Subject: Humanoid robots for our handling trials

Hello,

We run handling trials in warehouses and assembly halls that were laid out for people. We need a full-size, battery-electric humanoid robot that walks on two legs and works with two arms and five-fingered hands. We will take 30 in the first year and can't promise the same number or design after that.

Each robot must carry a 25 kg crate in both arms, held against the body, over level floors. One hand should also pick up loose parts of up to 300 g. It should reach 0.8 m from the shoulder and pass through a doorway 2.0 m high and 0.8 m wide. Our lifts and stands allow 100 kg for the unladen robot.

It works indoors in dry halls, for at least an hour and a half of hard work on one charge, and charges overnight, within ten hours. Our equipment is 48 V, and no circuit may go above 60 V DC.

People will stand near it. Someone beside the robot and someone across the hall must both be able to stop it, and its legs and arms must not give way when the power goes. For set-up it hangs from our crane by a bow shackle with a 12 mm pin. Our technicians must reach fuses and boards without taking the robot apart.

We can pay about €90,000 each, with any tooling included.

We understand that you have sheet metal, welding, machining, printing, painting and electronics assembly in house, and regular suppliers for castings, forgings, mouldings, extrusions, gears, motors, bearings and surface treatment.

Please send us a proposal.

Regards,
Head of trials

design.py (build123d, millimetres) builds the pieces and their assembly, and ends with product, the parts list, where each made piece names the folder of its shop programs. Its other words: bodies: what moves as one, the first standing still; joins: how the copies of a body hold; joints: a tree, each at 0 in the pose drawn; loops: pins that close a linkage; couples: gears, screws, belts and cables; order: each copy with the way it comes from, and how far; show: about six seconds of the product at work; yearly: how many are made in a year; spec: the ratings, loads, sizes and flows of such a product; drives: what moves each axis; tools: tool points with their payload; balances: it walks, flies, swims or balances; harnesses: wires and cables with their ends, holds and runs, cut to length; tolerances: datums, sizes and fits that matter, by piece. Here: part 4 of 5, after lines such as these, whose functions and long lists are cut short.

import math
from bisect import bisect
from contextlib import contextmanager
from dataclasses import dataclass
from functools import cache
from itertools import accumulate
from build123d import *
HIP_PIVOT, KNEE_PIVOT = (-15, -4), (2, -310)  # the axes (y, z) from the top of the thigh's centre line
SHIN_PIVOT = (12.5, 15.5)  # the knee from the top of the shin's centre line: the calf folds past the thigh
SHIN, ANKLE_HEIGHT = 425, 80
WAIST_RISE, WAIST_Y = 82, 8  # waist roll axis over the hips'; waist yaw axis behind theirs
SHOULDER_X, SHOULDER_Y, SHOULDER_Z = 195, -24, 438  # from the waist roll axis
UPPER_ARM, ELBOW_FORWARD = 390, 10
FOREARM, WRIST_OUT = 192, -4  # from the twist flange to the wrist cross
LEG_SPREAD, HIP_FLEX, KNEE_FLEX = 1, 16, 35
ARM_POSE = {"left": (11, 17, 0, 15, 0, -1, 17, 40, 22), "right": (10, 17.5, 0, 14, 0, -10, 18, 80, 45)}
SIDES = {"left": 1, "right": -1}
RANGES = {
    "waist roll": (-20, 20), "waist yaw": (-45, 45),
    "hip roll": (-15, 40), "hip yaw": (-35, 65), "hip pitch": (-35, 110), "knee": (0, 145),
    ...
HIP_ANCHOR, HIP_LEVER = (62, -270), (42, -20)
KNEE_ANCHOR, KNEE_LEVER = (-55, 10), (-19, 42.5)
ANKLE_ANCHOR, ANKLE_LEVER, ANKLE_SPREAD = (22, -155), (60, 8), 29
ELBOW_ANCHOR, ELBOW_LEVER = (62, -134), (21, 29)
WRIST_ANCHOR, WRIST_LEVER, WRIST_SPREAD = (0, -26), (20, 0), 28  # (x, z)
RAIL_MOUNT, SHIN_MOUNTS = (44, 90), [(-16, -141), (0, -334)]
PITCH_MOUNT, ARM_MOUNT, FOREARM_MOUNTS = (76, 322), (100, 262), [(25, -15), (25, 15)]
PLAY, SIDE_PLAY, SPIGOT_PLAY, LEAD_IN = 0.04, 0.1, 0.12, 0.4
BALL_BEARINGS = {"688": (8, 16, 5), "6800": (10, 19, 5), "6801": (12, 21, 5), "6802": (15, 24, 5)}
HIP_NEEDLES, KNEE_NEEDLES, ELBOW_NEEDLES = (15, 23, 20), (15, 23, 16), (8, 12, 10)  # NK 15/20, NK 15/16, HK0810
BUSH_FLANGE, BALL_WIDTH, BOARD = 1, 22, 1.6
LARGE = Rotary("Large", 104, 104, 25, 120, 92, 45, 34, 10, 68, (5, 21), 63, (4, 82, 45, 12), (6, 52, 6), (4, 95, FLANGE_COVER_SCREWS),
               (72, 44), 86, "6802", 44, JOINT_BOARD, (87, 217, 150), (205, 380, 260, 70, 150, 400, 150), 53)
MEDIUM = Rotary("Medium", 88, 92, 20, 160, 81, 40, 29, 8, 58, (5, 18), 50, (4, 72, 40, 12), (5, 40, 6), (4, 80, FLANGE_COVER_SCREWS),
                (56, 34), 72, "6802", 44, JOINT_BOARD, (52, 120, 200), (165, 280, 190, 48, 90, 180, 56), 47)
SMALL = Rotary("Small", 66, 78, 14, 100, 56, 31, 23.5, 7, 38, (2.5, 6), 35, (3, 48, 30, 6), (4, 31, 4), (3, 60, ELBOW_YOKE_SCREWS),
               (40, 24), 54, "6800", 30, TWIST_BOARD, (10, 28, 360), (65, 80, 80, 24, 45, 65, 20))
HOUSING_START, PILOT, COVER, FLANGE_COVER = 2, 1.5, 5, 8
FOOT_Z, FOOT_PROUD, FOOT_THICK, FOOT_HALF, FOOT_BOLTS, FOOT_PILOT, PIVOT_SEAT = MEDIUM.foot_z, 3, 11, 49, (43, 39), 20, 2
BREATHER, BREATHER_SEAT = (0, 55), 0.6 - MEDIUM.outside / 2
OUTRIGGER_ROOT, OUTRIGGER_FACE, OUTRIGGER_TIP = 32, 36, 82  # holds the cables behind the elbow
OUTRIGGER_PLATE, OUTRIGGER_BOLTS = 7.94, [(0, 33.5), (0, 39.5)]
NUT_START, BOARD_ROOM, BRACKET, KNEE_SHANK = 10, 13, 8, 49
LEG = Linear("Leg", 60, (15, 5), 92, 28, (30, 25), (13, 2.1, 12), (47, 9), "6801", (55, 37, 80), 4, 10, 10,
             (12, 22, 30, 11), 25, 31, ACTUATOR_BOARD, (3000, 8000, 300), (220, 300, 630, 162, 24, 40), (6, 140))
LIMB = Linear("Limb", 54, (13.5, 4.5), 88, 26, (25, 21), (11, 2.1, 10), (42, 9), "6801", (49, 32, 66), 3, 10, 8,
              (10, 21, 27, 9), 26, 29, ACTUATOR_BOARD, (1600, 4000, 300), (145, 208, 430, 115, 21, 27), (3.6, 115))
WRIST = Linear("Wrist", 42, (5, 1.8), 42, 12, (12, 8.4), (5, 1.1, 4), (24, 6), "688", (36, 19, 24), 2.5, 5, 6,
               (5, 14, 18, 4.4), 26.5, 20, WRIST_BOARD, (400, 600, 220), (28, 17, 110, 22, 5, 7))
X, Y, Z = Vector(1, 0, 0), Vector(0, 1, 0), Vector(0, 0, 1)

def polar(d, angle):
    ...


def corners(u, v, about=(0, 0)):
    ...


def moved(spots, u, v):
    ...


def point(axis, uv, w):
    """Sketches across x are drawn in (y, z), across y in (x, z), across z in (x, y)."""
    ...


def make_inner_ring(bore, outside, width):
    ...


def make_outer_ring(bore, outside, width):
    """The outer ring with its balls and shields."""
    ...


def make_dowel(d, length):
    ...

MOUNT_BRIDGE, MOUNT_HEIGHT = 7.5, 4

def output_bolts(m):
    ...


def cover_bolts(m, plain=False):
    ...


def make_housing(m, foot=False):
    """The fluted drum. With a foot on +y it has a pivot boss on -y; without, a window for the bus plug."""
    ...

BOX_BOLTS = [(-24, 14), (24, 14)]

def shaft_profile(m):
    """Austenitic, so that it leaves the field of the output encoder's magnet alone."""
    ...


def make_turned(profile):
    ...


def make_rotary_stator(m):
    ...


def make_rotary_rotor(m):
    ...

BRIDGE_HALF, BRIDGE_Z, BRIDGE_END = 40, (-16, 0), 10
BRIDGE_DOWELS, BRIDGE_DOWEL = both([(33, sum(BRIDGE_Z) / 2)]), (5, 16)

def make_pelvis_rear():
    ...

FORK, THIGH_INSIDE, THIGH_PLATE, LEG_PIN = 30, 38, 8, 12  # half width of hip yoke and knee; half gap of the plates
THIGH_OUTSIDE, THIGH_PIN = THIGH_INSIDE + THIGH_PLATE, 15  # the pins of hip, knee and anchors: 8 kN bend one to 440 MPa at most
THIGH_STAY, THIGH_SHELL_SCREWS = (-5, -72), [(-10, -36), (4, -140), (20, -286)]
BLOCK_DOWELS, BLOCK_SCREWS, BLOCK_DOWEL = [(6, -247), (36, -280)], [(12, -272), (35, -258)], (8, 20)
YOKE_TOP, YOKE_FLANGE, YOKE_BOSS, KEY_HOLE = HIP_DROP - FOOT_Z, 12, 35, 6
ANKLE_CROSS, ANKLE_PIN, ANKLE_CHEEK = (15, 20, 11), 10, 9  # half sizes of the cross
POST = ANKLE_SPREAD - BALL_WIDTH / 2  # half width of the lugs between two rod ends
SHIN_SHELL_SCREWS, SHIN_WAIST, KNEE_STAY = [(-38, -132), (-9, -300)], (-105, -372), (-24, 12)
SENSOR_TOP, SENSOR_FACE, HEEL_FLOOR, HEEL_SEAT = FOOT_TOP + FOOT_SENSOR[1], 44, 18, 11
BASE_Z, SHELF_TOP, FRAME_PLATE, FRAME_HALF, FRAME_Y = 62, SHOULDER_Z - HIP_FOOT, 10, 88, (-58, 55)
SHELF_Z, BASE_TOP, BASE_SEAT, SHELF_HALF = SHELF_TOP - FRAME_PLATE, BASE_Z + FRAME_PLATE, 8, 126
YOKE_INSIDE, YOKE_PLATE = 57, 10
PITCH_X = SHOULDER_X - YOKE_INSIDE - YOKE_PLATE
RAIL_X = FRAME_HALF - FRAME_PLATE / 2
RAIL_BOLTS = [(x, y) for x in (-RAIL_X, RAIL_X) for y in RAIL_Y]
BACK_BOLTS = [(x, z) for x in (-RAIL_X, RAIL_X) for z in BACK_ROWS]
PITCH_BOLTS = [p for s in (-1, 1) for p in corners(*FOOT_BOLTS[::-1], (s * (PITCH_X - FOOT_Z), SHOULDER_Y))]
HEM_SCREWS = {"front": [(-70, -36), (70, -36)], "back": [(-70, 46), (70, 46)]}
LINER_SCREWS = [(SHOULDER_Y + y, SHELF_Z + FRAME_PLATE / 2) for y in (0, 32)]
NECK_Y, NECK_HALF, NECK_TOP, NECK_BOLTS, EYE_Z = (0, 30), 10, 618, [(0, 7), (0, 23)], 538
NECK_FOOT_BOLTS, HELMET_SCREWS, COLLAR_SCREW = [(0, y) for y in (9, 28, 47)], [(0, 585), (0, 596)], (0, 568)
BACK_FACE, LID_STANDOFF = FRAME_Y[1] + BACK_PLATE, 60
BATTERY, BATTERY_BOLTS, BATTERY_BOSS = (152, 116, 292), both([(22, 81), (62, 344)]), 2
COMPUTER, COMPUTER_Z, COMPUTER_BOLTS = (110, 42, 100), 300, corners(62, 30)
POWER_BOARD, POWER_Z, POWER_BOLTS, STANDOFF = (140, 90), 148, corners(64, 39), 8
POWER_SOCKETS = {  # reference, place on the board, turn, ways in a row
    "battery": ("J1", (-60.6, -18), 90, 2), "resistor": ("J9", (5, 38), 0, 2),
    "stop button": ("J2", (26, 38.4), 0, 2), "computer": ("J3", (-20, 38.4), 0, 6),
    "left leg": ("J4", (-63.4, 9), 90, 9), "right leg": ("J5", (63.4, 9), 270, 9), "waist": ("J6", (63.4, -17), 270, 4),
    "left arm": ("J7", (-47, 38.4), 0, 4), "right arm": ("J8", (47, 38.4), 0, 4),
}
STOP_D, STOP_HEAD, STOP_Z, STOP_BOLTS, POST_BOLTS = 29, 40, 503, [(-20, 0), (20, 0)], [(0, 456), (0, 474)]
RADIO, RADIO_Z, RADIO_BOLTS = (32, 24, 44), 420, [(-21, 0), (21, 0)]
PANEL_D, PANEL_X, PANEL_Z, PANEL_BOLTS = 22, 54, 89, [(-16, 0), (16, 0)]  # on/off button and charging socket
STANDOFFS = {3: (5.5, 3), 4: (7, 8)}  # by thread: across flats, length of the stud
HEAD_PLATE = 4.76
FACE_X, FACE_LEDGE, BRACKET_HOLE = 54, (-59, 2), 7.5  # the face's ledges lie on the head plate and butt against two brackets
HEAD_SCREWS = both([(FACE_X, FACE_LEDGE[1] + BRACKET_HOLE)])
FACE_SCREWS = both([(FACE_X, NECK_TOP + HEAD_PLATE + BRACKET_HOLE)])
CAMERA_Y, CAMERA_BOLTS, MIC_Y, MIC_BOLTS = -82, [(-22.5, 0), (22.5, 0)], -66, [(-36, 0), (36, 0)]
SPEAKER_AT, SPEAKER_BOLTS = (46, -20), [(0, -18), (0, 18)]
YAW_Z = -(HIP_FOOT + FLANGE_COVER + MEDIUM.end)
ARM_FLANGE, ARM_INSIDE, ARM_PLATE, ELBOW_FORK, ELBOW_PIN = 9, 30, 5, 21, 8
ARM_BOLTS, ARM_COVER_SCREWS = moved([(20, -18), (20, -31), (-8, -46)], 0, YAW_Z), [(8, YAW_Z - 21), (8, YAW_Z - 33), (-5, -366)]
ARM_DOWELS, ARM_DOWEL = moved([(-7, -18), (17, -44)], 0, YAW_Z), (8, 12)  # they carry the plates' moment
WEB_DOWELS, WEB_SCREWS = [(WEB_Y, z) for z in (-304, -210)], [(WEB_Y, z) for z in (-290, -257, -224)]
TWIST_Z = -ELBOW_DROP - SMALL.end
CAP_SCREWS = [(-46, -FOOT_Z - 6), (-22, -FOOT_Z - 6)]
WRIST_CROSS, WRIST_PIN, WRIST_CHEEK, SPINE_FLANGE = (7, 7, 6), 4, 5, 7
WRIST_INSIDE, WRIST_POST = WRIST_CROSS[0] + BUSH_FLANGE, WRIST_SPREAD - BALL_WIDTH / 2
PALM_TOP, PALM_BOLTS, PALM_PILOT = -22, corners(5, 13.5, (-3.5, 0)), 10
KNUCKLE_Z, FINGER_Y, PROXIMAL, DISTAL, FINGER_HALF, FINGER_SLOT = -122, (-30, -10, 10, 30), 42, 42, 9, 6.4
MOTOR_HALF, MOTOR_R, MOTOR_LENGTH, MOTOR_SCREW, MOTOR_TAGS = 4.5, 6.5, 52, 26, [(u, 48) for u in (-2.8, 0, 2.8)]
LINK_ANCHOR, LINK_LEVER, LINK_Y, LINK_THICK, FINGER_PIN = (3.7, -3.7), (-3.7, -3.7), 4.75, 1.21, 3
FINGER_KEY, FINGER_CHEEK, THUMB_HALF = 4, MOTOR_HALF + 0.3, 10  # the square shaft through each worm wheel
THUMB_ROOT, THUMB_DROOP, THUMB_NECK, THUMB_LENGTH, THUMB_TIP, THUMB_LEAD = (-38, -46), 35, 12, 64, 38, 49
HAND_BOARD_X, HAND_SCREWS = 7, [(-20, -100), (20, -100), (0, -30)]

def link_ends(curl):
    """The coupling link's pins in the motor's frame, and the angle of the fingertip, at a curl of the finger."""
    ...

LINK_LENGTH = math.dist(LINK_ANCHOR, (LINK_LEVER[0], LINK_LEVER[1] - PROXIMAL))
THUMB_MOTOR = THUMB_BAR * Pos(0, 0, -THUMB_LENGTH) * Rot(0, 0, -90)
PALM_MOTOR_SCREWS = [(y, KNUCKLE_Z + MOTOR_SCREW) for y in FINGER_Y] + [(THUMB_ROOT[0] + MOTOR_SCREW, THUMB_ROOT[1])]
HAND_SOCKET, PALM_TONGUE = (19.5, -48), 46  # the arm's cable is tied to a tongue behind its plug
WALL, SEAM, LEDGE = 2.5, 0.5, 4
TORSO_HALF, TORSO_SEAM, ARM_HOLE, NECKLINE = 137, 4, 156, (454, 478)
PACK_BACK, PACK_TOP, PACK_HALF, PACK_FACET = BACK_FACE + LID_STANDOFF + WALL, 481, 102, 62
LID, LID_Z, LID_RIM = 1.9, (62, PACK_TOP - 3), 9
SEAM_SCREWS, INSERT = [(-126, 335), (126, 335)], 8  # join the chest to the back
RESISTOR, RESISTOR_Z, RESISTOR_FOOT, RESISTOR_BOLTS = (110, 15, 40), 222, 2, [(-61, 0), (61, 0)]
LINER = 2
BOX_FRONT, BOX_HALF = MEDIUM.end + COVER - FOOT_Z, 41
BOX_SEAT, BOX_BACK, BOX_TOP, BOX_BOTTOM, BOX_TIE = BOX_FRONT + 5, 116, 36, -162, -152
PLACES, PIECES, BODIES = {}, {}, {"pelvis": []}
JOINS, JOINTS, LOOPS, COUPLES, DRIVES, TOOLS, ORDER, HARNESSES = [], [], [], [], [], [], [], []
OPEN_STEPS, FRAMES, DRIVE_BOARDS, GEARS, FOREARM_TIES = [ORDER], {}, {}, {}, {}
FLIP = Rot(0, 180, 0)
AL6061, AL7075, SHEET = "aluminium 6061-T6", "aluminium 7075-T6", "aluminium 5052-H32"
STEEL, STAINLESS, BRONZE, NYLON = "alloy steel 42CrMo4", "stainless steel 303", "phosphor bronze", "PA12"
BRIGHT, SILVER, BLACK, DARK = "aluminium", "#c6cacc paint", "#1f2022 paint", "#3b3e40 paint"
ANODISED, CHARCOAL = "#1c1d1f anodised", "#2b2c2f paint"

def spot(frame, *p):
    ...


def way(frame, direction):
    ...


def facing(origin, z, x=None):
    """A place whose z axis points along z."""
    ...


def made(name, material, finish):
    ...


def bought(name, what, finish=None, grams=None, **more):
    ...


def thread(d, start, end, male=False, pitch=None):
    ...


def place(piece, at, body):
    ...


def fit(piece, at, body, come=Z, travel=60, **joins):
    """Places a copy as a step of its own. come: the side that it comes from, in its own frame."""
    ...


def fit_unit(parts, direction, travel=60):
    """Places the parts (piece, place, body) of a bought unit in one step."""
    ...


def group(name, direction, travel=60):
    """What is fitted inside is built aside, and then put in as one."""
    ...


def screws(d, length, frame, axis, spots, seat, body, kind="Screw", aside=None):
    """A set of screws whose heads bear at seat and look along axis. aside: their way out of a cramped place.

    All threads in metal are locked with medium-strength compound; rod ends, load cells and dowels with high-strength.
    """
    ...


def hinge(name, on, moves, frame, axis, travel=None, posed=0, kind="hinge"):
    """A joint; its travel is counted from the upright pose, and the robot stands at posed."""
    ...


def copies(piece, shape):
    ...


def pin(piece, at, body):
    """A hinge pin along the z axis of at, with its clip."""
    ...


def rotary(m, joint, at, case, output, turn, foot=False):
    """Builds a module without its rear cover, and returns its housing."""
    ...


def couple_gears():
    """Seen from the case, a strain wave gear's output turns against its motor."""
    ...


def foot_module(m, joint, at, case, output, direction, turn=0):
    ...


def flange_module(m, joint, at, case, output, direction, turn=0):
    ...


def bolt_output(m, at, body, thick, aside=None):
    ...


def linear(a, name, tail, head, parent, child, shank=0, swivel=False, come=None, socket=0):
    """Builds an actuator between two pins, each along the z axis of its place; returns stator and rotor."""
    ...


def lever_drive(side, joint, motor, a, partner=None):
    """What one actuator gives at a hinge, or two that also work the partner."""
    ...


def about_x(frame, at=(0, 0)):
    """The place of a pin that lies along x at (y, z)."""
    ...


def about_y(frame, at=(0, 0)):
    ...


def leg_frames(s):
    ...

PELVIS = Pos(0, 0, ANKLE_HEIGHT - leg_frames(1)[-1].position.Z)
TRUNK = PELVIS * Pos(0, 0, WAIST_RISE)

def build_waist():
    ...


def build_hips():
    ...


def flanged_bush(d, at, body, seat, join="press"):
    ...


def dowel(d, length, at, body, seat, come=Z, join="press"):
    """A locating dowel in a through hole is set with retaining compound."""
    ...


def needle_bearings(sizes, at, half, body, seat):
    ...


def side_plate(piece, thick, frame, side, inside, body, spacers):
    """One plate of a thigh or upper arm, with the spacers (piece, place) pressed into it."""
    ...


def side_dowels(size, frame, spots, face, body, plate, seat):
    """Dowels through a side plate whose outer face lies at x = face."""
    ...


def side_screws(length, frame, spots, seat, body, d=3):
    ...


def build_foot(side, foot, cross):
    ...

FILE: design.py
def build_leg(side, s):
    carrier, yoke, thigh, shin, cross, foot = (PELVIS * frame for frame in leg_frames(s))
    hip, upper, lower, spider, sole = (f"{side} {name}" for name in ("hip yoke", "thigh", "shin", "ankle cross", "foot"))
    FRAMES.update({hip: yoke, upper: thigh, lower: shin, sole: foot})
    with group(hip, way(yoke, -Z)):
        needle_bearings(HIP_NEEDLES, about_x(yoke), YOKE_BOSS, hip, fit(made("Hip yoke", AL7075, BRIGHT), yoke, hip))
    bolt_output(MEDIUM, carrier * Pos(0, 0, -FOOT_Z), hip, YOKE_FLANGE, Y * -80)
    with group(upper, way(thigh, -Z), 80):
        spacers = [("Hip spacer", HIP_PIVOT), ("Thrust spacer", KNEE_PIVOT), ("Anchor sleeve", HIP_ANCHOR), ("Anchor sleeve", KNEE_ANCHOR)]
        plates = {-1: side_plate("Thigh plate", THIGH_PLATE, thigh, -1, THIGH_INSIDE, upper, spacers)}
        fit(made("Thigh stay", AL7075, BRIGHT), about_x(thigh, THIGH_STAY) * Pos(0, 0, -THIGH_INSIDE), upper)
        brace = fit(made("Thigh block", AL6061, BRIGHT), thigh, upper, X)
        plates[1] = side_plate("Thigh plate", THIGH_PLATE, thigh, 1, THIGH_INSIDE, upper, spacers)
        for end, plate in plates.items():
            side_dowels(BLOCK_DOWEL, thigh, BLOCK_DOWELS, end * THIGH_OUTSIDE, upper, plate, brace)
        side_screws(16, thigh, [THIGH_STAY, *BLOCK_SCREWS], THIGH_OUTSIDE, upper, 5)
    pin("Thigh pin", about_x(thigh, HIP_PIVOT), upper)
    inside, knee = ANKLE_CROSS[0] + BUSH_FLANGE, shin * Pos(0, *SHIN_PIVOT)
    with group(lower, way(thigh, -Z), 80):
        beam = fit(made("Shin", AL7075, BRIGHT), shin, lower)
        needle_bearings(KNEE_NEEDLES, about_x(knee), FORK, lower, beam)
        for end in (-1, 1):
            flanged_bush(ANKLE_PIN, shin * facing((end * inside, 0, -SHIN), X * -end), lower, beam)
        fit(made("Knee stay", STEEL, "steel"), about_x(shin, KNEE_STAY) * Pos(0, 0, (SIDE_PLAY - BALL_WIDTH) / 2), lower, -X)
        pin("Leg lever pin", about_x(shin, KNEE_STAY), lower)
    pin("Thigh pin", about_x(knee), upper)
    for joint, anchor, lever, child, shank, come in (
            ("hip pitch", HIP_ANCHOR, about_x(yoke, HIP_LEVER), hip, 0, Y),
            ("knee", KNEE_ANCHOR, about_x(knee, KNEE_LEVER), lower, KNEE_SHANK, -Y)):
        motor = linear(LEG, f"{side} {joint} actuator", about_x(thigh, anchor), lever, upper, child, shank,
                       come=way(thigh, come), socket=90 * s)
        pin("Thigh pin", about_x(thigh, anchor), upper)
        pin("Leg lever pin", lever, child)
        lever_drive(side, joint, motor, LEG)
    with group(sole, way(shin, -Z), 80):
        block = build_foot(side, foot, cross)
    for end in (about_x(cross), about_x(cross) * FLIP):
        dowel(ANKLE_PIN, 20, end * Pos(0, 0, 5.1), spider, block)
    tail, head = about_x(shin, ANKLE_ANCHOR), about_x(foot, ANKLE_LEVER)
    for joint, partner, x in (("pitch", "roll", s * ANKLE_SPREAD), ("roll", "pitch", -s * ANKLE_SPREAD)):
        name = f"{side} {'outer' if x * s > 0 else 'inner'} calf"
        motor = linear(LIMB, name, tail * Pos(0, 0, x), head * Pos(0, 0, x), lower, sole, swivel=True,
                       come=way(shin, Y), socket=180)
        lever_drive(side, f"ankle {joint}", motor, LIMB, f"ankle {partner}")
    pin("Calf pin", tail, lower)
    pin("Calf pin", head, sole)
    hinge(f"{side} hip pitch", hip, upper, yoke, -X, RANGES["hip pitch"], HIP_FLEX)
    hinge(f"{side} knee", upper, lower, knee, X, RANGES["knee"], KNEE_FLEX)
    hinge(f"{side} ankle pitch", lower, spider, cross, -X, RANGES["ankle pitch"], KNEE_FLEX - HIP_FLEX)
    hinge(f"{side} ankle roll", spider, sole, cross, Y * s, RANGES["ankle roll"], LEG_SPREAD)


def pitch_place(s):
    return TRUNK * facing((s * PITCH_X, SHOULDER_Y, SHOULDER_Z), X * -s, Y * s)


POWER_AT = TRUNK * facing((0, BACK_FACE + STANDOFF, POWER_Z), Y, -X)


def standoffs(d, length, spots, y):
    flats, stud = STANDOFFS[d]
    piece = bought(f"Standoff {d}x{length}", f"hexagon spacer M{d} x {length}, male and female", "zinc steel",
                   round(flats**2 * length / 150, 1),
                   threads=[thread(d, (0, 0, 0), (0, 0, -stud), True), thread(d, (0, 0, length), (0, 0, length - 2 * d))])
    fit_unit([(piece, TRUNK * facing(point(Y, at, y), Y), "torso") for at in spots], [0, 1, 0])


def build_frame():
    """It goes on before the hips, while a straight key still reaches all its screws."""
    body = "torso"
    FRAMES.update({body: TRUNK, "pelvis": PELVIS})
    fit(made("Torso base", AL6061, BRIGHT), TRUNK, body)
    bolt_output(LARGE, TRUNK * Pos(0, WAIST_Y, LARGE.foot_z) * FLIP, body, BASE_SEAT)
    with group("torso frame", [0, 0, 1]):
        fit(made("Shoulder shelf", AL6061, BRIGHT), TRUNK, body)
        fit(made("Neck post", AL6061, BRIGHT), TRUNK, body)
        screws(6, 22, TRUNK, -Z, NECK_FOOT_BOLTS, SHELF_Z, body)
        for x in (-RAIL_X, RAIL_X):
            fit(made("Torso rail", AL6061, BRIGHT), TRUNK * Pos(x, 0, 0), body, -Z)
        screws(5, 16, TRUNK, Z, RAIL_BOLTS, SHELF_TOP - 5.5, body)
        for side, s in SIDES.items():
            foot_module(MEDIUM, f"{side} shoulder pitch", pitch_place(s), body, f"{side} shoulder yoke", [0, 0, 1],
                        s * ARM_POSE[side][0])
        screws(6, 20, TRUNK, -Z, PITCH_BOLTS, SHELF_Z, body)
    screws(5, 16, TRUNK, -Z, RAIL_BOLTS, BASE_Z + 5, body)


def fill_torso():
    body = "torso"
    tapped = [thread(5, (x, FRAME_Y[1], z), (x, FRAME_Y[1] - 11, z)) for x, z in BATTERY_BOLTS]
    fit(made("Back plate", SHEET, BRIGHT), TRUNK, body, Y)
    standoffs(4, LID_STANDOFF, BACK_BOLTS, BACK_FACE)
    screws(4, 12, TRUNK, Y, POST_BOLTS, BACK_FACE, body, "Button screw")
    fit(bought("Battery", "lithium-ion battery pack 13S, 48 V 38 Ah, with switched BMS protection, thermistors, "
               "30 A fuse and 6 A charge fuse in screw-cap holders in its back wall",
               "dark grey plastic", 10500, threads=tapped), TRUNK, body, -Y, 140)
    screws(5, 12, TRUNK, Y, BATTERY_BOLTS, BACK_FACE, body)
    fit(bought("Computer", "embedded computer 100 TOPS with blower, inertial unit, five CAN ports and audio amplifier, 48 V 40 W",
               ANODISED, 620), TRUNK * Pos(0, BACK_FACE, COMPUTER_Z), body, Y)
    screws(3, 5, TRUNK, Y, moved(COMPUTER_BOLTS, 0, COMPUTER_Z), BACK_FACE + 2, body, "Button screw")
    standoffs(3, STANDOFF, moved(POWER_BOLTS, 0, POWER_Z), BACK_FACE)
    fit(made("Power board", "FR4", "green"), POWER_AT, body)
    screws(3, 6, POWER_AT, Z, POWER_BOLTS, BOARD, body, "Button screw")
    stop = TRUNK * facing((0, BACK_FACE, STOP_Z), Y)
    fit(bought("Stop button", "emergency stop button 40, two normally closed contacts, 60 V 2 A", "red plastic", 45), stop, body)
    screws(3, 5, stop, Z, STOP_BOLTS, 2, body, "Button screw")
    fit(bought("Stop receiver", "radio emergency stop receiver, two safety contacts, 60 V 1 A", "black plastic", 40),
        TRUNK * Pos(0, BACK_FACE, RADIO_Z), body, Y)
    screws(3, 5, TRUNK, Y, moved(RADIO_BOLTS, 0, RADIO_Z), BACK_FACE + 2, body, "Button screw")
    for piece, what, x in (("Power button", "latching push button 22, 60 V 1 A", -PANEL_X),
                           ("Charging socket", "keyed two-pole charging socket 22, 60 V 10 A", PANEL_X)):
        at = TRUNK * facing((x, BACK_FACE, PANEL_Z), Y)
        fit(bought(piece, what, "black plastic", 30), at, body)
        screws(3, 5, at, Z, PANEL_BOLTS, 2, body, "Button screw")
    for s in SIDES.values():
        fit(made("Shoulder liner", "ABS", "black plastic"), TRUNK * Pos(s * (SHELF_HALF + LINER / 2) - LINER / 2, 0, 0), body, X * s)
    side_screws(8, TRUNK, LINER_SCREWS, SHELF_HALF + LINER, body)


def finger_drive(joint, at, case, output, posed, tags=True):
    unit = ("serial bus servo with coreless motor, self-locking worm gear and output angle sensor, 9 x 13 x 58, 10 V 3 W, 900:1, "
            + ("solder tags" if tags else "flying leads"))
    name = "Finger" if tags else "Thumb"
    parts = fit_unit([(bought(f"{name} motor", unit, "blackened steel", 22,
                              threads=[thread(2, (-MOTOR_R, 0, MOTOR_SCREW), (-2, 0, MOTOR_SCREW))]), at, case),
                      (bought(f"{name} worm wheel", unit, "bronze", 3), at * Rot(0, posed, 0), output)], way(at, -Z))
    hinge(joint, case, output, at, Y, RANGES["digit"], posed)
    # It has no brake: its worm locks itself
    DRIVES.append({"joint": joint, "by": parts, "rated": 0.5, "peak": 1, "speed": 120, "brake": True})
    return parts[1]


def insert(at, body, seat):
    fit(bought("Insert", f"INSERT M4x{INSERT}"), at, body, Z, 10, press=seat)  # set in with heat


def square_key(length, at, body, *seats):
    piece = bought(f"Square key {length}", f"parallel key DIN 6885 B {FINGER_KEY} x {FINGER_KEY} x {length}", "steel", length / 8)
    name = fit(piece, about_y(at), body, Z, length + 2)
    JOINS.extend([name, seat, "glue"] for seat in seats)


def build_finger(name, at, hand, curl):
    anchor, lever, bend = link_ends(curl)
    proximal = at * Rot(0, curl, 0)
    distal = proximal * Pos(0, 0, -PROXIMAL) * Rot(0, bend, 0)
    link = at * facing(anchor + Y * LINK_Y, Y, lever - anchor)
    with group(name, way(at, X), 30):
        wheel = finger_drive(name, at, hand, name, curl)
        fit(made("Finger link", "stainless steel 304", "stainless steel"), link, f"{name} link")
        with group(f"{name} tip", way(at, -Y), 20):
            tip = fit(made("Fingertip", NYLON, BLACK), distal, f"{name} tip")
            fit(bought("Link pin", "grooved pin ISO 8740 2 x 10", "steel", 0.2),
                about_y(distal, LINK_LEVER) * Pos(0, 0, FINGER_SLOT - 10.25), f"{name} tip", Z, 12, press=tip)
        bone = fit(made("Finger", NYLON, BLACK), proximal, name, X, 30)
        square_key(2 * FINGER_HALF, proximal, name, bone, wheel)
        fit(bought("Finger pin", "grooved pin ISO 8740 3 x 16", "steel", 0.9), about_y(distal) * Pos(0, 0, -8), name, Z, 20, press=bone)
    hinge(f"{name} tip", name, f"{name} tip", distal, Y, (-5, 100), bend)
    hinge(f"{name} link", hand, f"{name} link", link * Pos(0, 0, LINK_THICK / 2), Z, (-10, 100), curl)
    LOOPS.append({"between": [f"{name} link", f"{name} tip"], "at": spot(link, LINK_LENGTH, 0, LINK_THICK / 2), "axis": way(at, Y)})

def build_hand(side, s, hand):
    body, (curl, swing, bend) = f"{side} hand", ARM_POSE[side][6:]
    palm = fit(made(f"Palm {side}", NYLON, BLACK), hand, body)
    for at in PALM_BOLTS:
        insert(hand * Pos(*at, PALM_TOP), body, palm)
    for name, y in zip(("index", "middle", "ring", "little"), FINGER_Y):
        build_finger(f"{side} {name} finger", hand * Pos(0, s * y, KNUCKLE_Z), body, curl)
    root = hand * facing((0, s * THUMB_ROOT[0], THUMB_ROOT[1]), Y * s)
    base = root * Rot(0, swing, 0) * Rot(0, 0, 90 - 90 * s)
    with group(f"{side} thumb", way(root, -Z), 70):
        with group(f"{side} thumb base", None):
            sheath = fit(made("Thumb base", NYLON, BLACK), base, f"{side} thumb")
            wheel = finger_drive(f"{side} thumb curl", base * THUMB_MOTOR, f"{side} thumb", f"{side} thumb tip", bend, False)
            screws(2, 6, base * THUMB_MOTOR, -X, [(0, MOTOR_SCREW)], -MOTOR_R - 2.5, f"{side} thumb")
            tip = base * THUMB_MOTOR * Rot(0, bend, 0)
            bone = fit(made("Thumb tip", NYLON, BLACK), tip, f"{side} thumb tip", -Z)
            square_key(2 * FINGER_HALF, tip, f"{side} thumb tip", bone, wheel)
        with group(f"{side} thumb drive", way(root, Z), 30):
            wheel = finger_drive(f"{side} thumb swing", root, body, f"{side} thumb", swing)
        square_key(2 * THUMB_HALF, base * Rot(0, 0, 180), f"{side} thumb", sheath, wheel)
    screws(2, 6, hand, -X, [(s * y, z) for y, z in PALM_MOTOR_SCREWS], -MOTOR_R - 2.5, body)
    at = hand * facing((HAND_BOARD_X, 0, 0), X)
    board = fit(made("Hand board", "FR4", "green"), at, body)
    JOINS.extend([board, name, "solder"] for name in BODIES[body] if name.startswith("Finger motor"))
    DRIVE_BOARDS[body] = board
    yoke = fit(made("Wrist yoke", AL7075, BRIGHT), hand, body)
    screws(4, 12, hand, Z, PALM_BOLTS, PALM_TOP + 5, body, "Button screw")
    for end in (-1, 1):
        flanged_bush(WRIST_PIN, hand * facing((end * WRIST_INSIDE, 0, 0), X * -end), body, yoke)
    TOOLS.append({"on": f"Palm {side}-1", "at": spot(hand, -20, 0, -80), "payload_kg": 12.5})


def build_arm(side, s):
    forward, outward, yaw, flex, twist, wrist = ARM_POSE[side][:6]
    names = ("shoulder yoke", "shoulder", "upper arm", "elbow yoke", "forearm", "wrist cross", "hand")
    angle, shoulder, upper, elbow, lower, spider, palm = (f"{side} {name}" for name in names)
    yoke = TRUNK * Pos(s * SHOULDER_X, SHOULDER_Y, SHOULDER_Z) * Rot(-forward, 0, 0)
    carrier = yoke * Rot(0, -s * outward, 0)
    arm = carrier * Rot(0, 0, s * yaw)
    joint = arm * Pos(0, -ELBOW_FORWARD, -UPPER_ARM) * Rot(-flex, 0, 0)
    twist_at = joint * Pos(0, ELBOW_FORWARD, TWIST_Z)
    forearm = twist_at * Rot(0, 0, 90 - 90 * s + s * twist)
    cross = forearm * Pos(WRIST_OUT, 0, -FOREARM) * Rot(0, wrist, 0)
    FRAMES.update({angle: yoke, shoulder: carrier, upper: arm, elbow: joint, lower: forearm, palm: cross})

    fit(made("Shoulder yoke", AL7075, BRIGHT), yoke * Rot(0, 90 - 90 * s, 0), angle, X)
    screws(5, 12, yoke, X * s, output_bolts(MEDIUM), s * (5 - YOKE_INSIDE - YOKE_PLATE), angle)
    roll_at, yaw_at = carrier * facing((0, -FOOT_Z, 0), Y), carrier * Pos(0, 0, YAW_Z)
    with group(shoulder, way(yoke, Y), 120):
        foot_module(MEDIUM, f"{side} shoulder roll", roll_at, shoulder, angle, None, s * outward)
        flange_module(MEDIUM, f"{side} arm yaw", yaw_at, shoulder, upper, way(carrier, -Z))
        screws(6, 18, yaw_at, -Z, corners(*FOOT_BOLTS), MEDIUM.end, shoulder)
        fit(bought("Breather", "pressure compensation plug M5", "stainless steel", 5, threads=[thread(5, (0, 0, 0), (0, 0, -5), True)]),
            yaw_at * facing(point(Y, BREATHER, BREATHER_SEAT), -Y), shoulder)
    bolt_output(MEDIUM, yoke * facing((0, -FOOT_Z, 0), Y), angle, 7)
    lugs = fit(made("Arm head", AL7075, BRIGHT), arm, upper, -Z)
    bolt_output(MEDIUM, arm * Pos(0, 0, YAW_Z), upper, ARM_FLANGE)
    spacers, outside = [("Elbow spacer", (-ELBOW_FORWARD, -UPPER_ARM)), ("Arm sleeve", ELBOW_ANCHOR)], ARM_INSIDE + ARM_PLATE
    plates = {}
    for end in (-1, 1):
        plates[end] = side_plate("Arm plate", ARM_PLATE, arm, end, ARM_INSIDE, upper, spacers)
        side_dowels(ARM_DOWEL, arm, ARM_DOWELS, end * outside, upper, plates[end], lugs)
    web = fit(made("Arm web", AL6061, BRIGHT), arm, upper, -Y)
    for end, plate in plates.items():
        side_dowels(ARM_DOWEL, arm, WEB_DOWELS, end * outside, upper, plate, web)
    side_screws(12, arm, ARM_BOLTS, outside, upper, 5)
    side_screws(16, arm, WEB_SCREWS, outside, upper, 5)
    tail, head = about_x(arm, ELBOW_ANCHOR), about_x(joint, ELBOW_LEVER)
    with group(elbow, way(arm, -Z), 80):
        rotary(SMALL, f"{side} forearm twist", twist_at, elbow, lower, s * twist)
        fork = fit(made("Elbow yoke", AL7075, BRIGHT), twist_at * Pos(0, 0, SMALL.end), elbow)
        screws(3, 12, twist_at, Z, cover_bolts(SMALL), SMALL.end + FLANGE_COVER - 3.5, elbow)
        needle_bearings(ELBOW_NEEDLES, about_x(joint), ELBOW_FORK, elbow, fork)
        fit(made("Outrigger", AL6061, BRIGHT), twist_at, elbow, Y)
        screws(3, 10, twist_at, Y, OUTRIGGER_BOLTS, OUTRIGGER_FACE, elbow, "Button screw")
    pin("Elbow pin", about_x(joint), upper)
    motor = linear(LIMB, f"{side} elbow actuator", tail, head, upper, elbow, come=way(arm, Y), socket=180)
    lever_drive(side, "elbow", motor, LIMB)
    pin("Arm anchor pin", tail, upper)
    pin("Elbow lever pin", head, elbow)

    with group(lower, way(forearm, -Z)):
        spine = fit(made("Forearm spine", AL7075, BRIGHT), forearm, lower)
        for end in (-1, 1):
            flanged_bush(WRIST_PIN, forearm * facing((WRIST_OUT, end * WRIST_INSIDE, -FOREARM), Y * -end), lower, spine)
    bolt_output(SMALL, forearm, lower, SPINE_FLANGE, X * 60 - Z * 120)
    FOREARM_TIES[side] = {f"{'front' if y * s < 0 else 'rear'} mount":
                          tie_mount(lower, -Z, (x, y), -SPINE_FLANGE, (*polar(2, math.copysign(130, y)), 0), 7.5, X * 60)
                          for x, y in FOREARM_MOUNTS}
    with group(palm, way(forearm, -Z)):
        build_hand(side, s, cross)
        block = fit(made("Wrist cross", AL7075, BRIGHT), cross * Rot(0, 0, 90), spider)
        dowel(WRIST_PIN, 26, about_x(cross) * Pos(0, 0, -13), spider, block)
    for end in (about_y(cross), about_y(cross) * FLIP):
        dowel(WRIST_PIN, 10, end * Pos(0, 0, 2.1), spider, block)
    tail, head = about_y(forearm, WRIST_ANCHOR), about_y(cross, WRIST_LEVER)
    for axis, partner, y in (("flexion", "deviation", -s * WRIST_SPREAD), ("deviation", "flexion", s * WRIST_SPREAD)):
        name = f"{side} {'front' if y * s < 0 else 'rear'} wrist actuator"
        motor = linear(WRIST, name, tail * Pos(0, 0, y), head * Pos(0, 0, y), lower, palm, swivel=True,
                       come=way(forearm, X))
        lever_drive(side, f"wrist {axis}", motor, WRIST, f"wrist {partner}")
    pin("Wrist pin", tail, lower)
    pin("Wrist pin", head, palm)

    for name, on, moves, at, axis, posed in (
            ("shoulder pitch", "torso", angle, pitch_place(s), Z * s, forward),
            ("shoulder roll", angle, shoulder, roll_at, Z * -s, outward), ("arm yaw", shoulder, upper, yaw_at, Z * s, yaw),
            ("elbow", upper, elbow, joint, -X, flex), ("forearm twist", elbow, lower, twist_at, Z * s, twist),
            ("wrist flexion", lower, spider, cross, Y, wrist), ("wrist deviation", spider, palm, cross, X * s, 0)):
        hinge(f"{side} {name}", on, moves, at, axis, RANGES[name], posed)


def build_covers():
    for side, s in SIDES.items():
        for piece, link, spots, seat, length in (
                ("Thigh shell", "thigh", THIGH_SHELL_SCREWS, THIGH_OUTSIDE + 6, 12), ("Shin shell", "shin", SHIN_SHELL_SCREWS, POST + 3, 10),
                ("Upper arm cover", "upper arm", ARM_COVER_SCREWS, ARM_INSIDE + ARM_PLATE + 3.5, 8)):
            body = f"{side} {link}"
            fit(made(piece, NYLON, SILVER), FRAMES[body], body, -Y, 130)
            side_screws(length, FRAMES[body], spots, seat, body)
        body = f"{side} hand"
        fit(made(f"Hand back {side}", NYLON, BLACK), FRAMES[body], body, X)
        screws(2.9, 9.5, FRAMES[body], X, HAND_SCREWS, HAND_BOARD_X + 3, body, "Tapping screw")
    fit(made("Collar", NYLON, DARK), TRUNK, "torso", Z, 180)
    screws(4, 10, TRUNK, Y, [COLLAR_SCREW], NECK_Y[1] + LEDGE, "torso", "Button screw")
    for side in SIDES:
        yoke, carrier = f"{side} shoulder yoke", f"{side} shoulder"
        fit(made(f"Shoulder cap {side}", NYLON, SILVER), FRAMES[yoke], yoke, -Y)
        screws(3, 10, FRAMES[yoke], -Z, [(SIDES[side] * x, y) for x, y in CAP_SCREWS], -34 - LEDGE, yoke, "Button screw")
        fit(made("Cable box", NYLON, DARK), FRAMES[carrier], carrier, Y)
        screws(3, 8, FRAMES[carrier], Y, [(x, -y) for x, y in BOX_BOLTS], BOX_SEAT, carrier, "Button screw")


def build_head():
    """The neck is rigid."""
    body, top, (x, y) = "torso", NECK_TOP + HEAD_PLATE, SPEAKER_AT
    with group("head sensors", [0, 0, 1]):
        fit(made("Head plate", SHEET, BRIGHT), TRUNK, body)
        fit(bought("Camera", "infrared stereo depth camera, USB-C", ANODISED, 75,
                   threads=[thread(3, (*p, 0), (*p, 7)) for p in CAMERA_BOLTS]), TRUNK * Pos(0, CAMERA_Y, top), body)
        screws(3, 10, TRUNK, -Z, moved(CAMERA_BOLTS, 0, CAMERA_Y), NECK_TOP, body, "Button screw")
        fit(bought("Microphone array", "linear array of four microphones, USB", "black plastic", 12),
            TRUNK * Pos(0, MIC_Y, NECK_TOP), body, -Z)
        screws(3, 10, TRUNK, -Z, moved(MIC_BOLTS, 0, MIC_Y), NECK_TOP - 6, body, "Button screw")
        for s in SIDES.values():
            at = TRUNK * Pos(s * x, y, NECK_TOP) * Rot(0, 0, 90 - 90 * s)
            fit(bought("Speaker", "boxed loudspeaker 8 ohm 2 W", "black plastic", 14), at, body, -Z)
            screws(3, 6, at, -Z, SPEAKER_BOLTS, -2, body, "Button screw")
            fit(bought("Angle bracket", "mounting angle 12 x 12 x 8, two 3.4 holes", "zinc steel", 2),
                TRUNK * Pos(s * FACE_X, FACE_LEDGE[1], top), body)
        screws(3, 6, TRUNK, Z, HEAD_SCREWS, top + 1.5, body, "Button screw")
    screws(5, 16, TRUNK, Z, NECK_BOLTS, top, body)
    with group("face", [0, -1, 0], 110):
        frame = fit(made("Face frame", NYLON, CHARCOAL), TRUNK, body)
        fit(made("Visor", "resin", "#08090b glossy plastic"), TRUNK, body, -Y, glue=frame)
    screws(2.9, 9.5, TRUNK, Y, FACE_SCREWS, FACE_LEDGE[1] + 1.5, body, "Tapping screw")
    fit(made("Helmet", NYLON, CHARCOAL), TRUNK, body, Y, 110)
    screws(4, 10, TRUNK, Y, HELMET_SCREWS, NECK_Y[1] + LEDGE, body, "Button screw")


def close_torso():
    """The lid opens on boards, fuses and plugs; with the chest off too, the battery slides out forward."""
    body, seam = "torso", TORSO_SEAM - SEAM / 2
    fit(made("Back shell", NYLON, SILVER), TRUNK, body, Y, 130)
    screws(4, 12, TRUNK, -Z, HEM_SCREWS["back"], BASE_Z - LEDGE, body, "Button screw", Y * 150)
    with group("chest", [0, -1, 0], 130):
        chest = fit(made("Chest shell", NYLON, SILVER), TRUNK, body)
        for at in SEAM_SCREWS:
            insert(TRUNK * facing(point(Y, at, seam), Y), body, chest)
    screws(4, 12, TRUNK, -Z, HEM_SCREWS["front"], BASE_Z - LEDGE, body, "Button screw", Y * -150)
    screws(4, 10, TRUNK, Y, SEAM_SCREWS, seam + LEDGE, body, "Button screw")
    with group("lid", [0, 1, 0]):
        fit(made("Back lid", SHEET, SILVER), TRUNK, body)
        at = TRUNK * Pos(0, PACK_BACK, RESISTOR_Z)
        fit(bought("Braking resistor", "aluminium-housed braking resistor 2.2 ohm, 100 W, 1.5 kW for 3 s, with 90 C thermostat",
                   BRIGHT, 160), at, body, -Y)
        screws(4, 10, at, Y, RESISTOR_BOLTS, LID, body, "Button screw")
        fit_unit([(bought("Nut 4", "ISO4032 M4"), at * facing(point(Y, p, -RESISTOR_FOOT), -Y), body) for p in RESISTOR_BOLTS],
                 [0, -1, 0], 20)
    screws(4, 10, TRUNK, Y, BACK_BOLTS, PACK_BACK + LID, body, "Button screw")


# ================================================================ the harnesses
# Rails. BATT: 48 V from the pack, switched by the power button, 30 A slow fuse, 20 A in hard work. The computer shares it
#   out: all drives together get 40 A for the seconds of a rise, and 60 A for 0.3 s.
#   LOGIC: 48 V, 2 A fuse, for the computer and the stop circuit.
#   DRIVES: 48 V behind two DC relays in series. Each is held through one contact of the stop button and one of the radio
#   stop, and drops 1 s after it opens: in that time a lifted foot is set down, and the drives come to rest and brake. A chopper holds 56 V;
#   its resistor has a fuse of its own (10 A), and a thermostat in the supply of both relays' coils.
#   Behind slow fuses on DRIVES: each hip pitch and each knee (12.5 A, two pairs of wires), calf (10 A, two pairs), hip, arm
#   and the waist (6.3 A).
#   FUSED1 to FUSED3: 48 V behind 2.5, 2.5 and 1.5 A fuses on the twist board, for the thin leads to wrist and hand.
#   Each drive board makes its own 3.3 V, and the hand board 10 V, 3.5 A.
# Motors. Each of the 28 body motors is soldered to its own drive board (six FETs), as is its brake (one FET); the wrists have none.
#   A leg actuator takes 22 A in its phases at the rated force and 59 A at the peak. Its top speed is that of a swinging leg:
#   it gives the rated force up to 130 mm/s (10 A from its rail), and beyond that limits its draw to 25 A for 0.3 s.
#   From 58 V a drive shorts its windings, so that it can't pump up a rail whose fuse has blown.
#   A joint board has a side and a rear socket; its housing leaves one of them open, and the other stays empty.
#   The encoders are chips on that board, and an actuator's load cell touches it with three spring contacts.
#   Five servos of a hand are soldered to the hand board; the thumb's curl servo has a lead.
# Buses. Each CAN bus is one line of twisted pair, with the computer on a short stub. A solder jumper closes it with 120 ohms
#   on hip roll, waist yaw, shoulder pitch and hand; the foot sensors and, for the waist, the power board have their own.
# Sensors. The foot sensors end the legs' buses. Camera, microphones and speakers plug into the computer.
COLOURS, CAN_PAIR = ("red", "black", "yellow", "green"), {"kind": "2x0.09 twisted pair robot cable, 120 ohm", "d": 2.2}
BUSES = ["left leg", "right leg", "waist", "left arm", "right arm"]
# The pins of a socket's way in and way on: supply, return, CAN pair
NARROW = ((1,), (2,), (3, 4)), ((5,), (6,), (7, 8))
WIDE = ((1, 2), (3, 4), (5, 6)), ((7, 8), (9, 10), (11, 12))
LEG_FEEDS = {"PITCH": ((1, 10), (2, 11), (5, 6)), "KNEE": ((4, 13), (3, 12), ()), "CALF": ((7, 16), (8, 17), ()),
             "HIP": ((18,), (9,), (14, 15))}
FOREARM_FEEDS = {"FUSED1": ((7,), (8,), (9, 10)), "FUSED2": ((11,), (12,), ()), "FUSED3": ((13,), (14,), ())}


def last_copy():
    return ORDER[-1]["put"][-1]


def copy_of(piece, body, which=0):
    return [name for name in BODIES[body] if name.startswith(piece + "-")][which]


def tie(copy, frame, at, along=Z):
    return {"tie": copy, "at": spot(frame, *at), "along": way(frame, along)}


def tie_mount(body, axis, screw, face, along, bundle, aside):
    """Screws a mount to a face of a link, and returns the tie on it."""
    at = FRAMES[body] * facing(point(axis, screw, face), axis, along)
    mount = place(bought("Tie mount", "screw-down cable tie mount, M3", "black plastic", 0.4), at, body)
    ORDER.append({"put": [mount], "path": [way(at, Z * 7), way(FRAMES[body], aside)]})
    screws(3, 5, FRAMES[body], axis, [screw], face + 2 * sum(axis), body, "Button screw", aside)
    return tie(mount, at, (MOUNT_BRIDGE, 0, MOUNT_HEIGHT + bundle / 2), X)


def plug(drive, ref="J1"):
    return {"board": DRIVE_BOARDS[drive], "ref": ref, "keyed": "label"}


def outlet(name):
    return {"board": "Power board-1", "ref": POWER_SOCKETS[name][0], "keyed": "label"}


def socket(copy, kind, frame, at, out, row, **more):
    return {"on": copy, "by": kind, "at": spot(frame, *at), "out": way(frame, out), "row": way(frame, row), **more}


def hops(start, pins, chain):
    """From one socket's pins on through a chain of {end: its ways in and on}."""
    for end, (inlet, onward) in chain.items():
        yield start, pins, end, inlet
        start, pins = end, onward


def supply(rail, start, pins, chain, gauge, amps):
    return [[net, f"{a}.{p}", f"{b}.{q}", f"AWG{gauge} PTFE {COLOURS[k]}", amps / min(len(out[k]), len(inlet[k]))]
            for a, out, b, inlet in hops(start, pins, chain)
            for k, net in enumerate((f"{rail}>+48V" if rail and a == start else "+48V", "GND")) for p, q in zip(out[k], inlet[k])]


def can(number, start, pins, chain):
    return [{**CAN_PAIR, "from": a, "to": b,
             "cores": [[(f"CAN{number}{line}>" if number and a == start else "") + f"CAN{line}", str(p), str(q), colour, 0.05]
                       for line, p, q, colour in zip("HL", out[2], inlet[2], COLOURS[2:])]}
            for a, out, b, inlet in hops(start, pins, chain)]


def run(*via, cover="braid"):
    return {"via": list(via), "cover": cover}


def harness(name, ends, holds, runs, wires=(), cables=()):
    HARNESSES.append({"name": name, "after": last_copy(), "ends": ends, "holds": holds, "runs": runs,
                      "wires": list(wires), "cables": list(cables)})


def points_on(side, *links):
    """For each link a function that places a point of the left side on this side."""
    return [lambda x, y, z, frame=FRAMES[link if link in FRAMES else f"{side} {link}"]: spot(frame, SIDES[side] * x, y, z)
            for link in links]


def wire_leg(side, s):
    trunk, pelvis, hip, thigh, shin = points_on(side, "torso", "pelvis", "hip", "thigh", "shin")
    plate, upper = copy_of("Thigh plate", f"{side} thigh", s < 0), FRAMES[f"{side} thigh"]
    holds = {
        "rail": tie_mount("torso", X * s, RAIL_MOUNT, s * FRAME_HALF, -Z, 8, Y * 60),
        "pelvis": tie("Pelvis bridge-1", PELVIS, (s * (BRIDGE_HALF - 3), 122, BRIDGE_Z[0] - 4.4), Y),
        "hip": tie_mount(f"{side} hip", Z, BOX_BOLTS[s > 0], BOX_FRONT, -Y, 5.4, X * s * 60),
        "thigh": tie(plate, upper, (-42 * s, 37, -100)),
        "fork": {"at": thigh(-49, 41, -126), "along": way(upper, -Z)},
        "cross bar": tie(plate, upper, (-50 * s, -20, -148), -Y),
        "above knee": tie(plate, upper, (-35.2 * s, -35.5, -220), (0, 0.25, -1)),
        "shin": tie_mount(f"{side} shin", X * -s, SHIN_MOUNTS[0], -s * POST, -Z, 5.4, Y * -80),
        "ankle": tie_mount(f"{side} shin", X * s, SHIN_MOUNTS[1], s * POST, -Z, 5.4, Y * -80),
    }
    ends = {
        "power": outlet(f"{side} leg"), "yaw": plug(f"{side} hip yaw", "J2"), "roll": plug(f"{side} hip roll"),
        "pitch": plug(f"{side} hip pitch actuator"), "knee": plug(f"{side} knee actuator"),
        "inner": plug(f"{side} inner calf"), "outer": plug(f"{side} outer calf"),
        "foot": socket(copy_of("Foot sensor", f"{side} foot"), "lead", FRAMES[f"{side} foot"],
                       (27 * s, 0, SENSOR_TOP - 3), Z, Y, pitch=2.4),
    }
    runs = [
        run("power", 98, trunk(95, 62, 145), "rail"),
        run("rail", 215, pelvis(112, 70, 115), pelvis(146, 62, 76), "hip"),
        run("hip", 95, hip(29, -20, 61), hip(21, -35, 73), hip(4, -29, 74), "yaw"),
        run("yaw", 122, hip(0, 20, 80), "roll"),
        run("rail", 312, pelvis(92, 90, 105), pelvis(63, 104, 45), pelvis(50, 84, 0), "pelvis"),
        run("pelvis", 420, pelvis(44, 165, -52), pelvis(58, 150, -130), thigh(-44, 90, -30), thigh(-42, 44, -55), "thigh"),
        run("thigh", 28, "fork"),
        run("fork", 119, thigh(-48, 44, -190), "pitch"),
        run("fork", 80, thigh(-50, 30, -152), thigh(-50, 6, -155), "cross bar"),
        run("cross bar", 104, thigh(-51, -44, -132), "knee"),
        run("cross bar", 92, thigh(-44, -36, -172), "above knee"),
        run("above knee", 308, thigh(-34, -34, -325), shin(-35, -30, -60), "shin"),
        run("shin", 190, shin(-42, -11, -178), shin(-62, 26, -196), shin(-50, 75, -196), "inner"),
        run("inner", 100, shin(0, 87, -193), "outer"),
        run("outer", 255, shin(52, 73, -200), shin(62, 26, -208), shin(40, -6, -240), "ankle"),
        run("ankle", 136, shin(38, 8, -400), "foot"),
    ]
    k = BUSES.index(f"{side} leg") + 1
    pitch, knee, calf, hips = {"pitch": WIDE}, {"knee": WIDE}, {"inner": WIDE, "outer": WIDE}, {"yaw": NARROW, "roll": NARROW}
    wires = supply(None, "outer", WIDE[1], {"foot": NARROW}, 18, 0.05)
    for (rail, pins), chain, amps in zip(LEG_FEEDS.items(), (pitch, knee, calf, hips), (10, 10, 6, 4)):
        wires += supply(f"{rail}{k}", "power", pins, chain, 18, amps)
    cables = can(k, "power", LEG_FEEDS["PITCH"], {**pitch, **knee, **calf, "foot": NARROW}) + can(k, "power", LEG_FEEDS["HIP"], hips)
    if side == "right":
        ends.update({"feed": outlet("waist"), "lean": plug("waist roll"), "turn": plug("waist yaw", "J2")})
        runs += [run("feed", 75, trunk(94, 60, 122), "rail"),
                 run("pelvis", 190, pelvis(20, 152, -24), pelvis(0, 125, -24), pelvis(0, 88, -10), "lean"),
                 run("lean", 118, pelvis(0, 62, 14), pelvis(0, 2, 5), "turn")]
        waist = "feed", NARROW[0], {"lean": NARROW, "turn": NARROW}
        wires += supply("BUS3", *waist, 18, 2.5)
        cables += can(3, *waist)
    harness(f"{side.title()} leg", ends, holds, runs, wires, cables)


def wire_arm(side, s):
    trunk, shoulder, arm, elbow = points_on(side, "torso", "shoulder", "upper arm", "elbow yoke")
    number, rear = 1 if s > 0 else 2, "J2" if s > 0 else "J1"
    forearm, hand = lambda x, y, z: spot(FRAMES[f"{side} forearm"], x, s * y, z), FRAMES[f"{side} hand"]
    holds = {
        "back": tie_mount("torso", Y, (s * PITCH_MOUNT[0], PITCH_MOUNT[1]), BACK_FACE, Z, 4.4, Y * 60),
        "side": tie_mount("torso", Y, (s * ARM_MOUNT[0], ARM_MOUNT[1]), BACK_FACE, X * s, 7, Y * 60),
        "box": {**tie(f"Cable box-{number}", FRAMES[f"{side} shoulder"], (0, BOX_BACK - 11, BOX_TIE)),
                "after": f"Cable box-{number}"},
        "plate": tie(copy_of("Arm plate", f"{side} upper arm", s < 0), FRAMES[f"{side} upper arm"], (-33.5 * s, 26.5, -285), (0, 0.2, 1)),
        "outrigger": tie(f"Outrigger-{number}", FRAMES[f"{side} elbow yoke"],
                         (0, ELBOW_FORWARD + OUTRIGGER_TIP + 4, TWIST_Z + 14)),
        **FOREARM_TIES[side],
        "palm": tie(f"Palm {side}-1", hand, (HAND_BOARD_X + 4, s * (PALM_TONGUE - 4), HAND_SOCKET[1]), Y),
    }
    ends = {
        "power": outlet(f"{side} arm"), "pitch": plug(f"{side} shoulder pitch", "J2"), "roll": plug(f"{side} shoulder roll", "J2"),
        "yaw": plug(f"{side} arm yaw"), "elbow": plug(f"{side} elbow actuator"), "twist": plug(f"{side} forearm twist"),
        "front": plug(f"{side} front wrist actuator"), "rear": plug(f"{side} rear wrist actuator"),
        "hand": plug(f"{side} hand", rear),
    }
    hose = "conduit 5"
    runs = [
        run("power", 140, trunk(70, 76, 255), "back"),
        run("back", 260, trunk(66, 64, 410), trunk(44, 20, 484), trunk(18, -14, 488), "pitch"),
        run("power", 98, trunk(66, 68, 245), "side"),
        run("side", 480, trunk(150, 85, 190), trunk(205, 85, 105), trunk(258, 50, 180), "box", cover=hose),
        run("box", 200, shoulder(-4, 94, -20), "roll"),
        run("roll", 136, shoulder(8, 88, -20), "yaw"),
        run("yaw", 195, shoulder(14, 90, -92), shoulder(20, 102, -150), "elbow"),
        run("elbow", 175, arm(-14, 100, -222), arm(-34, 50, -245), "plate"),
        run("plate", 300, arm(-34, 42, -345), arm(-22, 108, -385), arm(-6, 92, -440), "twist", cover=hose),
        run("twist", 98, elbow(0, 78, -48), "outrigger"),
        run("outrigger", 220, elbow(30, 95, -155), elbow(62, 55, -140), "front mount", cover=hose),
        run("front mount", 95, forearm(19, -35, -32), forearm(46, -32, -50), "front"),
        run("outrigger", 240, elbow(-22, 104, -150), elbow(-22, 72, -135), "rear mount", cover=hose),
        run("rear mount", 90, forearm(38, 12, -26), forearm(48, 22, -52), "rear"),
        run("outrigger", 372, elbow(5, 122, -220), elbow(10, 110, -330), "palm", cover=hose),
        ["palm", 13, "hand"],
    ]
    k, above = BUSES.index(f"{side} arm") + 1, {"roll": NARROW, "yaw": NARROW, "elbow": WIDE}
    wires = (supply(f"BUS{k}", "power", NARROW[0], above, 18, 4) + supply(f"BUS{k}", "power", NARROW[1], {"pitch": NARROW}, 18, 2)
             + supply(None, "elbow", WIDE[1], {"twist": WIDE}, 22, 2.5))
    below = dict.fromkeys(("front", "rear", "hand"), NARROW)
    for (rail, pins), end in zip(FOREARM_FEEDS.items(), below):
        wires += supply(rail, "twist", pins, {end: NARROW}, 24, 0.7)
    cables = (can(k, "power", NARROW[0], {**above, "twist": WIDE}) + can(k, "power", NARROW[1], {"pitch": NARROW})
              + can(None, "twist", FOREARM_FEEDS["FUSED1"], below))
    harness(f"{side.title()} arm", ends, holds, runs, wires, cables)

    motor = socket(f"Thumb motor-{number}", "lead", PLACES["Thumb motor"][number - 1], (MOTOR_R, 0, THUMB_LEAD), X, Y, pitch=1.2)
    crimped = {**plug(f"{side} hand", "J1" if s > 0 else "J2"), "fitted_in_place": True}
    harness(f"{side.title()} thumb", {"hand": crimped, "motor": motor}, {},
            [["hand", 95, spot(hand, 20, -48 * s, -28), "motor"]],
            [[net, f"hand.{5 + n}", f"motor.{n + 1}", "AWG28 PTFE black", 0.4] for n, net in enumerate(("+10V", "GND", "SERVO"))])


def wire_torso():
    trunk, = points_on("left", "torso")
    top, bottom = (COMPUTER_Z + k * COMPUTER[2] / 2 for k in (1, -1))
    harness("Battery lead", {"pack": socket("Battery-1", "XT60", TRUNK, (BATTERY[0] / 2, -18, 122), X, Z), "power": outlet("battery")},
            {}, [["pack", 120, trunk(107, 10, 125), trunk(106, 50, 130), "power"]],
            [["GND", "pack.1", "power.1", "AWG12 silicone black", 20], ["BATT", "pack.2", "power.2", "AWG12 silicone red", 20]])
    ends = {"pack": socket("Battery-1", "Micro-Fit 2x2", TRUNK, (0, FRAME_Y[1], PANEL_Z + 1), Y, X)}
    for end, copy, s in (("inlet", "Charging socket-1", 1), ("button", "Power button-1", -1)):
        ends[end] = socket(copy, "ferrule", TRUNK, (s * (PANEL_X - PANEL_D / 2), BACK_FACE + 44, PANEL_Z), X * -s, Y, pitch=5)
    harness("Charging lead", ends, {}, [["pack", 61, "inlet"], ["pack", 61, "button"]],
            [["CHARGE+", "pack.1", "inlet.1", "AWG20 PTFE red", 5], ["CHARGE-", "pack.3", "inlet.2", "AWG20 PTFE black", 5],
             ["ON", "pack.2", "button.1", "AWG24 silicone white", 0.01], ["ON_RETURN", "pack.4", "button.2", "AWG24 silicone white", 0.01]])
    nets = ["LOGIC", "GND", *(f"CAN{k}{line}" for k in range(1, 6) for line in "HL")]
    harness("Computer lead", {"power": outlet("computer"), "pc": socket("Computer-1", "Micro-Fit 2x6", TRUNK, (-5, 78, bottom), -Z, X)},
            {}, [["power", 56, "pc"]],
            [[net, f"power.{n + 1}", f"pc.{n + 1}", f"AWG24 silicone {COLOURS[n if n < 2 else 2 + n % 2]}", 1 if n < 2 else 0.05]
             for n, net in enumerate(nets)])
    button = socket("Stop button-1", "ferrule", TRUNK, (0, BACK_FACE + 16, STOP_Z - STOP_D / 2), -Z, Y, pitch=5)
    radio = socket("Stop receiver-1", "Micro-Fit 2x2", TRUNK, (-RADIO[0] / 2, BACK_FACE + 14, RADIO_Z), -X, Z)
    harness("Stop circuit", {"power": outlet("stop button"), "radio": radio, "button": button},
            {"fork": {"at": trunk(-56, 78, 385), "along": [0, 0, 1]}},
            [run("power", 210, trunk(-62, 88, 245), trunk(-62, 84, 350), "fork"), run("fork", 55, "radio"),
             run("fork", 135, trunk(-48, 82, 440), trunk(-10, 76, 456), "button")],
            [[net, a, b, "AWG22 PTFE orange", 0.05] for net, a, b in (
                ("LOGIC", "power.1", "radio.1"), ("GND", "power.2", "radio.2"), ("RADIO_1", "radio.3", "button.1"),
                ("RADIO_2", "radio.4", "button.3"), ("STOP_1", "button.2", "power.3"), ("STOP_2", "button.4", "power.4"))])
    leads = socket("Braking resistor-1", "lead", TRUNK, (-45, PACK_BACK - 9, RESISTOR_Z - RESISTOR[2] / 2), -Z, X, pitch=3)
    harness("Resistor lead", {"power": outlet("resistor"), "resistor": leads}, {},
            [["power", 150, trunk(-12, 106, 150), trunk(-40, 110, 150), "resistor"]],
            [[net, f"power.{n}", f"resistor.{n}", wire, amps] for n, (net, wire, amps) in enumerate((
                ("LOGIC", "AWG22 PTFE orange", 0.1), ("COOL", "AWG22 PTFE orange", 0.1),
                ("RESISTOR", "AWG16 PTFE white", 7), ("CHOPPER", "AWG16 PTFE white", 7)), 1)])
    later = {"after": "@head sensors"}
    camera = socket("Camera-1", "USB-C", TRUNK, (13, CAMERA_Y + 12.5, NECK_TOP + HEAD_PLATE + 12.5), Y, X, **later)
    harness("Camera cable", {"pc": socket("Computer-1", "USB-C", TRUNK, (38, 72, top), Z, X), "camera": camera},
            {"neck": tie("Neck post-1", TRUNK, (NECK_HALF + 2, 3, 566))},
            [["pc", 215, trunk(37, 54, 430), trunk(22, 26, 490), "neck", 105, trunk(13, -14, 622), "camera"]],
            cables=[{"kind": "USB cable", "d": 4, "from": "pc", "to": "camera", "amps": 0.7}])
    ends = {"pc": socket("Computer-1", "JST GH 8", TRUNK, (-34, 68, top), Z, X),
            "mics": socket("Microphone array-1", "JST GH 4", TRUNK, (-12, MIC_Y + 6, NECK_TOP - 3.5), Y, X, **later)}
    runs = [run("pc", 230, trunk(-37, 54, 430), trunk(-22, 26, 490), "neck"), run("neck", 84, trunk(-13, -15, 603), "mics", cover="twisted")]
    wires = [[net, f"pc.{n + 1}", f"mics.{n + 1}", f"AWG28 PTFE {COLOURS[n]}", 0.1] for n, net in enumerate(("+5V", "GND", "D+", "D-"))]
    for k, (side, s) in enumerate(SIDES.items()):
        ends[side] = socket(f"Speaker-{k + 1}", "JST GH 2", TRUNK, (s * (SPEAKER_AT[0] - 8), SPEAKER_AT[1], NECK_TOP - 18),
                            X * -s, Y, **later)
        runs.append(run("neck", 68 + 8 * s, trunk(s * 6 - 10, -12, 593), side, cover="twisted"))
        wires += [[f"{side} {pole}", f"pc.{5 + 2 * k + n}", f"{side}.{n + 1}", f"AWG28 PTFE {COLOURS[n]}", 0.5] for n, pole in enumerate("+-")]
    harness("Sound", ends, {"neck": tie("Neck post-1", TRUNK, (-NECK_HALF - 2, 3, 566))}, runs, wires)


build_waist()
build_frame()
build_hips()
for side, s in SIDES.items():
    build_leg(side, s)
fill_torso()
for side, s in SIDES.items():
    wire_leg(side, s)
for side, s in SIDES.items():
    build_arm(side, s)
    wire_arm(side, s)
wire_torso()
build_covers()
build_head()
close_torso()
couple_gears()

if __name__ == "__main__":
    assembly = Compound(children=[
        *copies("Pelvis rear plate", make_pelvis_rear()),  # Pelvis rear plate
        *copies("Dowel 5x16", make_dowel(*BRIDGE_DOWEL)),  # Dowel 5x16
        *copies("Large housing", make_housing(LARGE)),  # Large housing
        *copies("Bearing 6802 outer ring", make_outer_ring(*BALL_BEARINGS["6802"])),  # Bearing 6802 outer ring
        *copies("Bearing 6802 inner ring", make_inner_ring(*BALL_BEARINGS["6802"])),  # Bearing 6802 inner ring
        *copies("Large stator", make_rotary_stator(LARGE)),  # Large stator
        *copies("Large rotor shaft", make_turned(shaft_profile(LARGE))),  # Large rotor shaft
        *copies("Large rotor", make_rotary_rotor(LARGE)),  # Large rotor
